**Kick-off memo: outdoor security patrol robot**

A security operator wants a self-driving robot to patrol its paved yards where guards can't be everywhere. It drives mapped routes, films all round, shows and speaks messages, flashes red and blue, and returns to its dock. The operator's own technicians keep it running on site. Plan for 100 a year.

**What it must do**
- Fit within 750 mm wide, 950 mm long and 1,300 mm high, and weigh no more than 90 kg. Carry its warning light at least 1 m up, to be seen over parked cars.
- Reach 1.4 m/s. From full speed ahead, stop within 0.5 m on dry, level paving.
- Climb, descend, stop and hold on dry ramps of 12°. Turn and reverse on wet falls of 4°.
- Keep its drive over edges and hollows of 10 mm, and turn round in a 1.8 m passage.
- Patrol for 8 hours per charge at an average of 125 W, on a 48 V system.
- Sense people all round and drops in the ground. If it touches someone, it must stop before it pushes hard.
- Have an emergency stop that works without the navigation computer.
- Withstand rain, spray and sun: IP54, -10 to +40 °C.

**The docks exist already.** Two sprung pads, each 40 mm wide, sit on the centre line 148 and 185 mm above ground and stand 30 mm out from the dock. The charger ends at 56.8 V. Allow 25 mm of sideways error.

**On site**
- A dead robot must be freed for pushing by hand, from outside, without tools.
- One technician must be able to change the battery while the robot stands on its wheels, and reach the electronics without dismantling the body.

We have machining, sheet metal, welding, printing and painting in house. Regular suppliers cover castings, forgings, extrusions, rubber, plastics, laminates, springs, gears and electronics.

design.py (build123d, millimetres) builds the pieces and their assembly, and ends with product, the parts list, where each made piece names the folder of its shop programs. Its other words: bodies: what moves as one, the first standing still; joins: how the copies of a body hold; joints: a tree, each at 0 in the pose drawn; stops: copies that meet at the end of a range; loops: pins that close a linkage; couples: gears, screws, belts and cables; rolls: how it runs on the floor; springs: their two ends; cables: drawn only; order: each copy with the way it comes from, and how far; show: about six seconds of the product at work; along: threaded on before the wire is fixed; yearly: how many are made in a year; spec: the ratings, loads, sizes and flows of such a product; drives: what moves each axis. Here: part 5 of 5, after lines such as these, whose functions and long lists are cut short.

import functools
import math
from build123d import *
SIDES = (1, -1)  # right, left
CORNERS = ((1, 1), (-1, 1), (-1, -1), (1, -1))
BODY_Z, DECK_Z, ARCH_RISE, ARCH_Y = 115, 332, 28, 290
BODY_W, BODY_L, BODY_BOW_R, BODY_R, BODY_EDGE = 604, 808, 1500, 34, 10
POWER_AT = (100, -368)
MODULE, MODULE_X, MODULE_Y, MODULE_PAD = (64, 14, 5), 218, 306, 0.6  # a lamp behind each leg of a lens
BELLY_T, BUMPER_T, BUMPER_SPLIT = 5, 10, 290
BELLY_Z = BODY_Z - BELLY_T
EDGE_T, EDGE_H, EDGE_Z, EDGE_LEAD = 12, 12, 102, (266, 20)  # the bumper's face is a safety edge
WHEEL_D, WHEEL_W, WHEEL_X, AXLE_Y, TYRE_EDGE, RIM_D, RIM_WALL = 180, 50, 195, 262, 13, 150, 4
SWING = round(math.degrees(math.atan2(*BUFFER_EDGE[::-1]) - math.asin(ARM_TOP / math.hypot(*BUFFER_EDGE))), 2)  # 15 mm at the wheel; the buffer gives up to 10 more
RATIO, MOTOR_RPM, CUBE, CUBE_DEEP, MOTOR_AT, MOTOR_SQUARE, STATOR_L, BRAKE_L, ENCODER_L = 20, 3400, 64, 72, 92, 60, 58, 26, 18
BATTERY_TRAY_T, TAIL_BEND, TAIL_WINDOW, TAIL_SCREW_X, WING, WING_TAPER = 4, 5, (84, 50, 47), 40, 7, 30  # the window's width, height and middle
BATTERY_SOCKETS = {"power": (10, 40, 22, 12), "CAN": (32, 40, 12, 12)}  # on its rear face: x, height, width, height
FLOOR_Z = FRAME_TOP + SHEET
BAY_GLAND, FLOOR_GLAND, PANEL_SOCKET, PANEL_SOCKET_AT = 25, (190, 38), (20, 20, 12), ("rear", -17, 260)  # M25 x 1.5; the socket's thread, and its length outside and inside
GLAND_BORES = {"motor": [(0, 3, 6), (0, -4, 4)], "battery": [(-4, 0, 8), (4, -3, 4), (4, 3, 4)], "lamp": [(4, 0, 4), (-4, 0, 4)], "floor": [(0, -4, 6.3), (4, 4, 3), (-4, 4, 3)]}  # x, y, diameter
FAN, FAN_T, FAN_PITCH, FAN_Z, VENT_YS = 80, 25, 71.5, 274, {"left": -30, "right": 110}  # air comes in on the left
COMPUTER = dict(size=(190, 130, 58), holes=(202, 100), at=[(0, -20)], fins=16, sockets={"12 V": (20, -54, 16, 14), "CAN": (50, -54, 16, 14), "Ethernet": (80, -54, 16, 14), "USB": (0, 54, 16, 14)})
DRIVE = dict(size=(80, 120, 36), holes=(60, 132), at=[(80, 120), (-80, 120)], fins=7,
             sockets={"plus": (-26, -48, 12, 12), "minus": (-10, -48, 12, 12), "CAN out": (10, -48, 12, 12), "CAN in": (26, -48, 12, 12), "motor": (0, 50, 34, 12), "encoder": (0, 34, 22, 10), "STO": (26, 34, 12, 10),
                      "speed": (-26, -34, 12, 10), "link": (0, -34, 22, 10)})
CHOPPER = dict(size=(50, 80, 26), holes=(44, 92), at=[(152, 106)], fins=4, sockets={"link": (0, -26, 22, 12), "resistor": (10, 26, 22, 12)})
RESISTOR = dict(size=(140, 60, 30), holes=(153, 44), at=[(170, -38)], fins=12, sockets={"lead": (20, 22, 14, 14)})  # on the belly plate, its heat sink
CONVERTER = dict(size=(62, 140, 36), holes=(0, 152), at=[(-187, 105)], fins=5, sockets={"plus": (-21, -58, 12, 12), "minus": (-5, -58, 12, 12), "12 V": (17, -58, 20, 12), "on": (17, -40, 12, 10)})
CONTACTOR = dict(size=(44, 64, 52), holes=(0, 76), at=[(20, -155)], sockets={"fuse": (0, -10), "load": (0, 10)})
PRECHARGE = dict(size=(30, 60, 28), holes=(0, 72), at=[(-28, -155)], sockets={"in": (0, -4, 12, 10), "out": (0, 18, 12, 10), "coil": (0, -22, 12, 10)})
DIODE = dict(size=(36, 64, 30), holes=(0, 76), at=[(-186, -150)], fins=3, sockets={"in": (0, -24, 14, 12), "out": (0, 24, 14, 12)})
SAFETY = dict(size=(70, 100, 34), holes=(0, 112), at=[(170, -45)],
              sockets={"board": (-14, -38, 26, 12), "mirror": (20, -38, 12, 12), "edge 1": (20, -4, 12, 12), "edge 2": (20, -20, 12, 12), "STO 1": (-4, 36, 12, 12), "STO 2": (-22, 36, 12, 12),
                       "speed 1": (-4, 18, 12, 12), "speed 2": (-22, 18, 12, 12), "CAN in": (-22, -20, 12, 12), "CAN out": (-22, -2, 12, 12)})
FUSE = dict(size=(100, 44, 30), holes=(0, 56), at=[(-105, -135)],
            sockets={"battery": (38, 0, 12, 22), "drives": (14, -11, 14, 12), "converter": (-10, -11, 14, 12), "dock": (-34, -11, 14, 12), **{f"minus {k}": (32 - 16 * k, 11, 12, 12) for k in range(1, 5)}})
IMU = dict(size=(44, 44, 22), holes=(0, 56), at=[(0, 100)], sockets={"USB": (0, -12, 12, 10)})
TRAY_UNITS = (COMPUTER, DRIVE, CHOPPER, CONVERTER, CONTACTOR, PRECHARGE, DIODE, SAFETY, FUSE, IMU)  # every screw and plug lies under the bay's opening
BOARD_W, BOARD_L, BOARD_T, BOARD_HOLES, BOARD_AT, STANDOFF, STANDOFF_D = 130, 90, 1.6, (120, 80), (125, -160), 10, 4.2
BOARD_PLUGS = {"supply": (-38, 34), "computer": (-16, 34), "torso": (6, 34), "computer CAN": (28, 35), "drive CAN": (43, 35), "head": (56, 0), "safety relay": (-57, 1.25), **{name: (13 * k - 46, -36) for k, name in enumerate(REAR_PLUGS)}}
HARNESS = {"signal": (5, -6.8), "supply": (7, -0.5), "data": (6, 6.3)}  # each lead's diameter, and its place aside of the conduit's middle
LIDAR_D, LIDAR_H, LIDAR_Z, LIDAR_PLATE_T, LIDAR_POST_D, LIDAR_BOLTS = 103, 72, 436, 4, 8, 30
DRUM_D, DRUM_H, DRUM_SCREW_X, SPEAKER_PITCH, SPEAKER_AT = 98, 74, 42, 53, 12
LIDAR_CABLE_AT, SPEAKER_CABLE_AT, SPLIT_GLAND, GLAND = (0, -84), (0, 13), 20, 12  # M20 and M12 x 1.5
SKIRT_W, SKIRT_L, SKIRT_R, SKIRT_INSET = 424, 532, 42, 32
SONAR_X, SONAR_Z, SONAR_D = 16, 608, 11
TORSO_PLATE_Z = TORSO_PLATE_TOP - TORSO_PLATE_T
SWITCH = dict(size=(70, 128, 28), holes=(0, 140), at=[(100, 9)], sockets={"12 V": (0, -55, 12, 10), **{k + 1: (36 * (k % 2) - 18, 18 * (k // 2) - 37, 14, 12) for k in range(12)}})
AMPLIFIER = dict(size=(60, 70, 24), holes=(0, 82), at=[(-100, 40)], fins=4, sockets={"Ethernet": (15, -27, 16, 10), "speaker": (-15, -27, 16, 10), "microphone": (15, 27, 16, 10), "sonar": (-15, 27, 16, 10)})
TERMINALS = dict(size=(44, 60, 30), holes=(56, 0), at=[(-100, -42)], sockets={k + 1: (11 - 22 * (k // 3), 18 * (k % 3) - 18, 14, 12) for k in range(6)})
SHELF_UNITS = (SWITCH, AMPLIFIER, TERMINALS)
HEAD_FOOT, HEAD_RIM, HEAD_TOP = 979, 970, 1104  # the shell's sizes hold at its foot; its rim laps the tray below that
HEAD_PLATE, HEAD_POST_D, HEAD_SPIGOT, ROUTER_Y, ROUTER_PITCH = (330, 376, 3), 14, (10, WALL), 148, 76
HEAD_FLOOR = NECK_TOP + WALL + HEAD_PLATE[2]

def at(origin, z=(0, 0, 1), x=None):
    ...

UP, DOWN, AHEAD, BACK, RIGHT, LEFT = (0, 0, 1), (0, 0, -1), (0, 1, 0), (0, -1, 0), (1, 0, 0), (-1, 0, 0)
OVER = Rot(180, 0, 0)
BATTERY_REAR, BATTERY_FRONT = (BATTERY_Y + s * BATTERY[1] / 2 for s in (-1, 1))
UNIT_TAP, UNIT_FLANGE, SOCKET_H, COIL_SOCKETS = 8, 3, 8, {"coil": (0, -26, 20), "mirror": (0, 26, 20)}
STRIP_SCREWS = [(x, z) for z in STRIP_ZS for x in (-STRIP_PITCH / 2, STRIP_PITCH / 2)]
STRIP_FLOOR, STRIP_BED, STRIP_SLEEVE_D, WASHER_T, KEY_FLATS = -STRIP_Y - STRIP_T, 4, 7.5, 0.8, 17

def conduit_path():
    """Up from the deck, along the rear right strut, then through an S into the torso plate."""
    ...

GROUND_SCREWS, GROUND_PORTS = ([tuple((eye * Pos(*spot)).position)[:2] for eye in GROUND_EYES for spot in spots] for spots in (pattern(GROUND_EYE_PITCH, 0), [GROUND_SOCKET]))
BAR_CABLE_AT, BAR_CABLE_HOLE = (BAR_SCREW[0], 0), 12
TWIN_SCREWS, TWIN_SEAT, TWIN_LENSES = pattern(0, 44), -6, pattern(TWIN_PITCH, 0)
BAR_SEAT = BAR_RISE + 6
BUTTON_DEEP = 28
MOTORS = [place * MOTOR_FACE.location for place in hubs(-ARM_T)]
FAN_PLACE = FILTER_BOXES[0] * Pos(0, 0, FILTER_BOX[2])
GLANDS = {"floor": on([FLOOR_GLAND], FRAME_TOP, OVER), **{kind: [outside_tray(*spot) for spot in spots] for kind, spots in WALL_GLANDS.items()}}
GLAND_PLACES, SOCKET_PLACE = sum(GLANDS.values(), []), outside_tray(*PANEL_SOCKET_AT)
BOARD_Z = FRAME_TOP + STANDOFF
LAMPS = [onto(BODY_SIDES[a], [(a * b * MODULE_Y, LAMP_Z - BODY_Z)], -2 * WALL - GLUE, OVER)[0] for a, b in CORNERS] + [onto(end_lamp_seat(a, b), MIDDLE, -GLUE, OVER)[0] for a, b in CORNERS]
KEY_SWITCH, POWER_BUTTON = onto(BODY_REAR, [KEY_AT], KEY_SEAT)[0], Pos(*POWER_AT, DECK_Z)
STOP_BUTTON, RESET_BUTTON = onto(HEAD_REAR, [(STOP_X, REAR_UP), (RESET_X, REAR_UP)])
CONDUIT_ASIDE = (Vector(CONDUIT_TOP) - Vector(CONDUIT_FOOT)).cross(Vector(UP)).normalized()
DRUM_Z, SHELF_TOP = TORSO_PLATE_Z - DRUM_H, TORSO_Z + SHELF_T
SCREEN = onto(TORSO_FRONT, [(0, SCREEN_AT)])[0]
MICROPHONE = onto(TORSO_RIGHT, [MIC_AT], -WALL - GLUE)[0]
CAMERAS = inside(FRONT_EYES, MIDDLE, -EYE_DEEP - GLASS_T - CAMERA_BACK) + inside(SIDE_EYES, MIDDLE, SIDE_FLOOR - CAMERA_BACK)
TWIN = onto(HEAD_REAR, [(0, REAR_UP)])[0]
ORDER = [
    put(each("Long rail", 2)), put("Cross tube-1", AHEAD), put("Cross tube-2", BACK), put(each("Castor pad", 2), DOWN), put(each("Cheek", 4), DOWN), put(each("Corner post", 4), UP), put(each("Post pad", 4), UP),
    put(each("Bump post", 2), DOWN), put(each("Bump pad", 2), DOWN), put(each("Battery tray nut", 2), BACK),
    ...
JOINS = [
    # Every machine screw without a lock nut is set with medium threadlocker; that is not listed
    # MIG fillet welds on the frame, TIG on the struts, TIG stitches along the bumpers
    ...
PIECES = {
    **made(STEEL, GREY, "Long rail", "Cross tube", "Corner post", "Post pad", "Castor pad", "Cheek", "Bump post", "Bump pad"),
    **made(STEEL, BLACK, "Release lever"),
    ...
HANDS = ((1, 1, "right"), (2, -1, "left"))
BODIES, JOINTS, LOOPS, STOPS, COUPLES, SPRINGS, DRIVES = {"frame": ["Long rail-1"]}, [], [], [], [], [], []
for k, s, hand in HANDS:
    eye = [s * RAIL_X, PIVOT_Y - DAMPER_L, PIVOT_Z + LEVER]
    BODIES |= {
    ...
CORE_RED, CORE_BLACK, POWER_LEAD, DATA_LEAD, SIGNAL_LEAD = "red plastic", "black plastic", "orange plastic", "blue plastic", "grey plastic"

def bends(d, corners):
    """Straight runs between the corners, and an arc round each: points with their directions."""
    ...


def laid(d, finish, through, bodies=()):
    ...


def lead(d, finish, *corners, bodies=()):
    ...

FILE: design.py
def socket(unit, name, k=1, aside=0, ahead=0):
    (x, y), (u, v) = unit["at"][k - 1], unit["sockets"][name][:2]
    return x + u + aside, y + v + ahead, (SHELF_TOP if unit in SHELF_UNITS else FLOOR_Z if unit in TRAY_UNITS else BODY_Z) + unit["size"][2] + SOCKET_H


def plug(name):
    return BOARD_AT[0] + BOARD_PLUGS[name][0], BOARD_AT[1] + BOARD_PLUGS[name][1], BOARD_Z + BOARD_T


def coil(name):
    return tuple(Vector(*CONTACTOR["at"][0], FLOOR_Z) + COIL_SOCKETS[name])


def run(z, *spots):
    return [(*spot[:2], z) for spot in spots]


def rise(start, z, *spots):
    return [start, *run(z, start, *spots)]


def fall(z, *spots):
    return [*run(z, *spots), spots[-1]]


def hop(start, z, *spots):
    """Up from one socket, along at one height, and down into another."""
    return [*rise(start, z), *fall(z, *spots)]


def behind(place, z, straight, spot=(0, 0)):
    """Straight out of a socket on the back of a unit."""
    return [tuple((place * Pos(*spot, depth)).position) for depth in (z, z - straight)]


def entry(kind, k=1, bore=0, outside=43, within=30):
    """Into the tray, through a bore of a gland."""
    return behind(GLANDS[kind][k - 1], outside, outside + within, GLAND_BORES[kind][bore][:2])


def drive_leads(k, s, hand):
    """A loop ahead of the motor takes up the arm's swing."""
    motor, lane, arm = MOTORS[k - 1], s * 42, [f"{hand} arm"] * 2
    power, signal = [tuple((motor * Pos(0, -MOTOR_SQUARE / 2 - out, STATOR_L + up)).position) for out, up in ((14, 16), (12, BRAKE_L + 11))]
    (x, _, high), (_, _, low) = (entry("motor", k, bore)[0] for bore in (0, 1))
    return [
        lead(6, POWER_LEAD, power, *run(power[2], (x, AXLE_Y), (x, 340)), *fall(high, (x, 340), (x, socket(DRIVE, "motor", k)[1]), socket(DRIVE, "motor", k)), bodies=arm),
        lead(4, SIGNAL_LEAD, signal, *run(signal[2], (lane, AXLE_Y)), (lane, 318, signal[2] - 20), *fall(low, (lane, 318), (x, 240), (x, socket(DRIVE, "encoder", k)[1]), socket(DRIVE, "encoder", k)), bodies=arm),
    ]


def lamp_socket(k, aside=0, straight=20):
    return behind(LAMPS[k - 1] * OVER, -MODULE[2] - 5, straight, (aside, 0))


def lamp_leads(k, z, *spots):
    """From a corner's side lamp along the shell's wall to the board, and on to its end lamp."""
    a, b = CORNERS[k - 1]
    side, way_in, onward, end = lamp_socket(k, -2.5 * a * b), entry("lamp", SIDES.index(a) + 1, SIDES.index(a * b)), lamp_socket(k, 2.5 * a * b, 16), lamp_socket(k + 4, 0, 16)
    along = [(side[1][0], b * 270, side[1][2]), (way_in[0][0], b * 225, way_in[0][2])]
    return [lead(4, SIGNAL_LEAD, *side, *along, *way_in, *fall(z, *spots, plug(f"lamp {k}"))), lead(4, SIGNAL_LEAD, *onward, (onward[1][0], *end[1][1:]), *end[::-1])]


def battery_lead(name, bore):
    """Out through the drawer's tail, up behind the cross tube and into the tray."""
    (x, z), way_in = BATTERY_SOCKETS[name][:2], entry("battery", 1, bore, 61)
    return [*run(BODY_Z + BATTERY_TRAY_T + z, (x, BATTERY_REAR - SOCKET_H), (x, way_in[0][1])), *way_in]


def button_lead():
    way_in = entry("battery", 1, 2, 61)
    return hop((*POWER_AT, DECK_Z - BUTTON_DEEP), way_in[0][2], *way_in, plug("power button"))


def panel_pole(name, outside=True):
    """Straight out of the panel's socket, to the rear or into the tray."""
    spot = {"plus": (3, -3), "minus": (3, 3), "key": (-4, 0)}[name]
    return behind(SOCKET_PLACE, PANEL_SOCKET[1], -27 if name == "key" else -51, spot) if outside else behind(SOCKET_PLACE, -PANEL_SOCKET[2], 20, spot)


def edge_lead(k):
    """From a safety edge, through its slot in the belly plate and up into the tray's floor."""
    slot, way_in = (EDGE_LEAD[0], SIDES[k - 1] * EDGE_LEAD[1]), entry("floor", 1, k, 42)
    return [*run(BELLY_Z + BELLY_T / 2, (BODY_W / 2, slot[1]), slot), (*slot, way_in[0][2]), way_in[0], *fall(286 + 6 * k, way_in[1], socket(SAFETY, f"edge {k}"))]


def ground_lead(k, lane, z):
    start = (*GROUND_PORTS[k - 1], TORSO_PLATE_Z + SOCKET_H)
    return lead(4.5, DATA_LEAD, *rise(start, 655, *lane), *fall(z, lane[-1], socket(SWITCH, 10 + k)))


def harness(name, finish, below, z, above):
    """From the chassis through the conduit into the skirt, aside of the conduit's middle."""
    d, aside = HARNESS[name]
    shift = CONDUIT_ASIDE * aside
    inner = [(edge @ t + shift, edge % t) for edge in conduit_path().edges() for t in ((0, 0.5) if edge.length > 60 else (0,))]
    foot, top = inner[0][0], conduit_path() @ 1 + shift
    return laid(d, finish, bends(d, [*below, (foot.X, foot.Y, below[-1][2]), foot])[:-1] + inner + bends(d, [top, (top.X, top.Y, z), *above]))


def neck_lead(d, finish, start, drop, z, end):
    """From a unit in the head, down through the neck to the shelf, where its plug is reached through the hatch."""
    return lead(d, finish, *start, (*drop, start[-1][2]), *fall(z, drop, end))


def camera_lead(k, straight, bight, drop, z, port):
    start = behind(CAMERAS[k - 1], -7.6, straight, (0, -12))
    return neck_lead(4.5, DATA_LEAD, start + run(start[-1][2], bight), drop, z, socket(SWITCH, port))


def strip_lead(k, pole, bight):  # its ring lug lies between sleeve and washer; it is drawn to the screw's head
    """Its bight lets the panel come 200 mm out, where a hand reaches its plug."""
    (x, z), end = STRIP_SCREWS[k], panel_pole(pole)
    _, y, top = end[1]
    return [(x, STRIP_BED + WASHER_T + 2.2 - STRIP_FLOOR, z), (x, y, z), (bight, y, z), (bight, y, top), *end[::-1]]


def key_lead(bight):
    """Its bight hangs behind the drawer's tail."""
    start, end = behind(KEY_SWITCH, -BUTTON_DEEP, 0)[0], panel_pole("key")
    return [start, (start[0], end[1][1], start[2]), *run(bight, start, (end[1][0], start[1])), *end[::-1]]


# Supply rails
#   48 V, 30 A fuse: battery, 2 x 4 mm2 -> fuse box -> contactor -> both servo drives, 2.5 mm2, 25 A peak each
#     the precharge unit first fills the drives through 22 ohm, 2.3 A; the board closes the contactor when they report 48 V
#     the brake chopper hangs on the drives' side of the contactor: when the battery is full, cold or cut off, it holds the link
#     at 59 V through the 5.6 ohm resistor, which takes 620 W against the 300 W of a descent and the 560 W at the start of a quick stop
#   48 V, 15 A fuse: the dock's strips, 2.5 mm2 -> panel socket -> charging diode -> fuse box. The battery can't make the strips live,
#     and a flat one charges with the key off. The dock's sprung pads reach over the bumper; its charger limits the current, and ends at 56.8 V
#     below 5 degrees the battery's management board gives this current to the heating film, and not to the cells
#   48 V, 5 A fuse: fuse box -> converter, 1 mm2. The key switch works the converter's remote input: no lead of the panel is live
#   12 V, 12.5 A: converter, 2 x 2.5 mm2 -> the board's power latch -> computer 2.5 A, torso and head 6.2 A, coils and safety relay 0.5 A, lamps 0.7 A, fan 0.2 A
#     the power button sets the latch, and the computer starts with its supply. After a long press, or on a low battery, the board
#     halts the computer over CAN and lets the latch go: only the converter's idle 0.5 W is left
#   PoE, 48 W: terminal block -> network switch -> lidar, display, amplifier, router, four cameras, the twin camera and two ground cameras
#   These are peaks. On patrol the 12 V side averages 80 W, drives and brakes 45 W: the battery's 1024 Wh at 51.2 V last 8 hours
# Drivers and inputs
#   each motor and its brake: its servo drive, orange lead (3 x 1.5 + 2 x 0.34 mm2); each encoder, and the hand release's switch
#     that bars the drive: the same drive, grey lead
#   CAN: computer, board, safety relay, both drives, and the battery, which reports charge, current and temperature; the inertial unit has the computer's USB
#   stop button, both contacts, and reset button: terminal block, grey harness lead and board plug "head" -> safety relay
#     only this stop latches; the relay allows no reset if the contactor's mirror contact shows it stuck
#   both safety edges: the safety relay. A pressed edge stops the robot, and then bars only travel toward it: the robot creeps
#     away, and the stop clears itself when the edge is free
#   speed and direction: each drive repeats its encoder to the safety relay. That allows more than the creep of 0.1 m/s only while the
#     board's watchdog line pulses, which it does while lidar and cameras report afresh that the way is clear
#     while neither wheel runs ahead, it never allows more than 0.05 m/s astern
#   on the stop button, or a speed or direction that it bars, the safety relay orders both drives' quick stop at once, and 0.35 s later
#     opens their two STO channels and the supply of both coils, so that the brakes close
#   light bar: the grey harness lead and plug "head"; power button, fan, corner lamps and coils: a plug each on the board
#   speaker, microphone and sonar: the amplifier
CABLES = [
    lead(8, CORE_BLACK, *battery_lead("power", 0), *fall(298, socket(FUSE, "battery"))),
    lead(4, SIGNAL_LEAD, *battery_lead("CAN", 1), *fall(312, (-6, -190), socket(DRIVE, "CAN out", 2))),
    lead(4.5, CORE_RED, *hop(socket(FUSE, "drives", 1, 3), 304, socket(CONTACTOR, "fuse"))),
    lead(2.5, CORE_RED, *hop(socket(FUSE, "drives", 1, -3), 276, (-70, -170), socket(PRECHARGE, "in"))),
    lead(2.5, CORE_RED, *hop(socket(PRECHARGE, "out"), 298, socket(CONTACTOR, "load", 1, 0, -3))),
    *[lead(4, CORE_RED, *hop(socket(CONTACTOR, "load", 1, 2.2 * s, 1), 304, socket(DRIVE, "plus", k))) for k, s, _ in HANDS],
    *[lead(4, CORE_BLACK, *hop(socket(FUSE, f"minus {k}"), 288, socket(DRIVE, "minus", k))) for k in (1, 2)],
    lead(6, POWER_LEAD, *hop(socket(DRIVE, "link"), 296, socket(CHOPPER, "link"))),
    lead(6.3, POWER_LEAD, *rise(socket(RESISTOR, "lead"), 175.5, entry("floor")[0]), *fall(296, entry("floor")[0], socket(CHOPPER, "resistor"))),
    lead(4, CORE_RED, *strip_lead(2, "plus", 52)), lead(4, CORE_BLACK, *strip_lead(0, "minus", 60)), lead(4, SIGNAL_LEAD, *key_lead(145)),
    lead(4, CORE_RED, *panel_pole("plus", False), *fall(284, socket(DIODE, "in"))),
    lead(4, CORE_RED, *hop(socket(DIODE, "out"), 280, socket(FUSE, "dock"))),
    lead(4, CORE_BLACK, *panel_pole("minus", False), *fall(302, socket(FUSE, "minus 4"))),
    lead(4, SIGNAL_LEAD, *panel_pole("key", False), *fall(306, (-148, -160), (-148, 30), socket(CONVERTER, "on"))),
    lead(3, CORE_RED, *hop(socket(FUSE, "converter"), 290, (-146, 24), socket(CONVERTER, "plus"))),
    lead(3, CORE_BLACK, *hop(socket(FUSE, "minus 3"), 283, (-140, 26), socket(CONVERTER, "minus"))),
    lead(6, CORE_BLACK, *hop(socket(CONVERTER, "12 V"), 298, plug("supply"))),
    lead(4.5, CORE_BLACK, *hop(plug("computer"), 310, socket(COMPUTER, "12 V"))),
    lead(4, SIGNAL_LEAD, *hop(plug("computer CAN"), 308, socket(COMPUTER, "CAN"))),
    lead(4, SIGNAL_LEAD, *hop(plug("drive CAN"), 298, socket(SAFETY, "CAN in"))),
    lead(4, SIGNAL_LEAD, *hop(socket(SAFETY, "CAN out"), 292, socket(DRIVE, "CAN in", 1))),
    lead(4, SIGNAL_LEAD, *hop(socket(DRIVE, "CAN out", 1), 302, socket(DRIVE, "CAN in", 2))),
    lead(3.5, CORE_BLACK, *hop(socket(IMU, "USB"), 306, socket(COMPUTER, "USB"))),
    lead(4, SIGNAL_LEAD, *hop(plug("drive coil"), 262, coil("coil"))),
    lead(3, SIGNAL_LEAD, *hop(plug("precharge"), 274, socket(PRECHARGE, "coil"))),
    lead(5, SIGNAL_LEAD, *hop(plug("safety relay"), 288, (90, -130), socket(SAFETY, "board"))),
    lead(3, SIGNAL_LEAD, *hop(coil("mirror"), 280, socket(SAFETY, "mirror"))),
    lead(4, SIGNAL_LEAD, *hop(socket(SAFETY, "STO 1"), 286, socket(DRIVE, "STO", 1))),
    lead(4, SIGNAL_LEAD, *hop(socket(SAFETY, "STO 2"), 286, (110, 92), (70, 112), socket(DRIVE, "STO", 2))),
    *[lead(4, SIGNAL_LEAD, *hop(socket(SAFETY, f"speed {k}"), 312, socket(DRIVE, "speed", k))) for k in (1, 2)],
    *[lead(3, SIGNAL_LEAD, *edge_lead(k)) for k in (1, 2)],

    lead(4, SIGNAL_LEAD, *behind(FAN_PLACE * at((-FAN / 2, 0, FAN_T - 2), RIGHT), 0, 24), *fall(272, (60, -130), plug("fan"))),
    lead(4, SIGNAL_LEAD, *button_lead()),
    *lamp_leads(1, 280), *lamp_leads(2, 308, (-150, -222), (70, -222)), *lamp_leads(3, 308, (-154, -230), (80, -230)), *lamp_leads(4, 290),
    *[cable for hand in HANDS for cable in drive_leads(*hand)],
    harness("signal", SIGNAL_LEAD, rise(plug("head"), 258), 628, [*run(628, (-20, -144), (-20, -50)), *fall(748, (-20, -50), socket(TERMINALS, 2))]),
    harness("supply", CORE_BLACK, rise(plug("torso"), 266), 642, [*run(642, (-10, -140), (-10, -24)), *fall(756, (-10, -24), socket(TERMINALS, 3))]),
    harness("data", DATA_LEAD, [*rise(socket(COMPUTER, "Ethernet"), 316, (200, -105)), (204, -160, 276)], 640, [*run(640, (85, -28), (22, -28)), *fall(750, (22, -28), socket(SWITCH, 1))]),
    lead(5, CORE_BLACK, *hop(socket(TERMINALS, 1), 748, (-50, -72), (60, -72), socket(SWITCH, "12 V"))),
    # the lidar's outdoor network lead stays below its beams until it is behind a post
    lead(6.3, CORE_BLACK, *run(LIDAR_Z + 8, (0, -LIDAR_D / 2 - 10), (0, -85)), (63, -85, LIDAR_Z + 4), *run(545, (63, -85), LIDAR_CABLE_AT), *run(640, LIDAR_CABLE_AT), (12, -52, 672), *fall(770, (12, -52), socket(SWITCH, 2))),
    ground_lead(1, [(32, 60)], 745), ground_lead(2, [(-30, -110), (-34, 0), (40, 44)], 762),
    lead(4.5, DATA_LEAD, *hop(socket(AMPLIFIER, "Ethernet"), 744, (0, 2), socket(SWITCH, 5))),
    lead(4.5, DATA_LEAD, *behind(SCREEN, -8, 40), *fall(791, (0, 44), socket(SWITCH, 9))),
    lead(4, SIGNAL_LEAD, (*SPEAKER_CABLE_AT, DRUM_Z + SPEAKER_AT + 35), *fall(756, SPEAKER_CABLE_AT, (-85, 24), socket(AMPLIFIER, "speaker"))),
    lead(4, SIGNAL_LEAD, *run(SONAR_Z, (0, SKIRT_L / 2 - 18), (0, 48)), *fall(745, (0, 48), (-85, 48), socket(AMPLIFIER, "sonar"))),
    lead(4, SIGNAL_LEAD, *behind(MICROPHONE, -8, 20, (11, 0)), (70, 67, 775), *fall(775, socket(AMPLIFIER, "microphone"))),
    # each lead of the head's shell has a bight, so that the shell lifts off its posts with all of them plugged in
    camera_lead(1, 40, (-125, 26), (-18, 26), 802, 7), camera_lead(2, 40, (125, 44), (18, 44), 840, 10), camera_lead(3, 30, (70, -160), (18, -10), 830, 4), camera_lead(4, 30, (-70, -160), (-18, -10), 810, 3),
    neck_lead(4.5, DATA_LEAD, rise((0, ROUTER_Y - 20, HEAD_FLOOR + 34), 1026, (0, 70)), (18, 26), 840, socket(SWITCH, 8)),
    neck_lead(4.5, DATA_LEAD, [*behind(TWIN, TWIN_SEAT - 28, 30), (0, -100, 1086)], (0, 8), 790, socket(SWITCH, 6)),
    neck_lead(4, SIGNAL_LEAD, [*behind(STOP_BUTTON, -BUTTON_DEEP, 30), (-60, -120, 1080)], (-16, -56), 800, socket(TERMINALS, 4)),
    neck_lead(4, SIGNAL_LEAD, [*behind(RESET_BUTTON, -BUTTON_DEEP, 30), (60, -120, 1080)], (16, -44), 790, socket(TERMINALS, 5)),
    neck_lead(5, CORE_BLACK, rise((*BAR_CABLE_AT, HEAD_TOP + BAR_SEAT), 1066, (60, 66)), (14, -26), 820, socket(TERMINALS, 6)),
]

product = {
    "name": "Outdoor security patrol robot",
    "yearly": 100,
    "pieces": PIECES,
    "bodies": BODIES,
    "joins": JOINS,
    "joints": JOINTS,
    "loops": LOOPS,
    "stops": STOPS,
    "couples": COUPLES,
    "springs": SPRINGS,
    "drives": DRIVES,
    "rolls": {"along": AHEAD, "wheels": [[f"{hand} {wheel}", f"{tread}-{k}"] for k, _, hand in HANDS for wheel, tread in (("wheel", "Tyre"), ("castor", "Castor tread"))]},
    "cables": CABLES,
    "order": ORDER,
    "show": [
        {"light": True, "seconds": 0.5},
        {"move": {"roll": 900}, "seconds": 2},
        {"move": {"right arm": SWING}, "seconds": 0.4},
        {"move": {"right arm": 0, "left arm": SWING}, "seconds": 0.4},
        {"move": {"left arm": 0}, "seconds": 0.4},
        {"move": {"right swivel": 180, "left swivel": -180}, "seconds": 1},
        {"move": {"roll": 0}, "seconds": 2},
    ],
    "spec": {"size": [None, None, 1176], "grams": 75000, "volts": 48, "watts": 125, "run_hours": 8, "ip": 54},
}
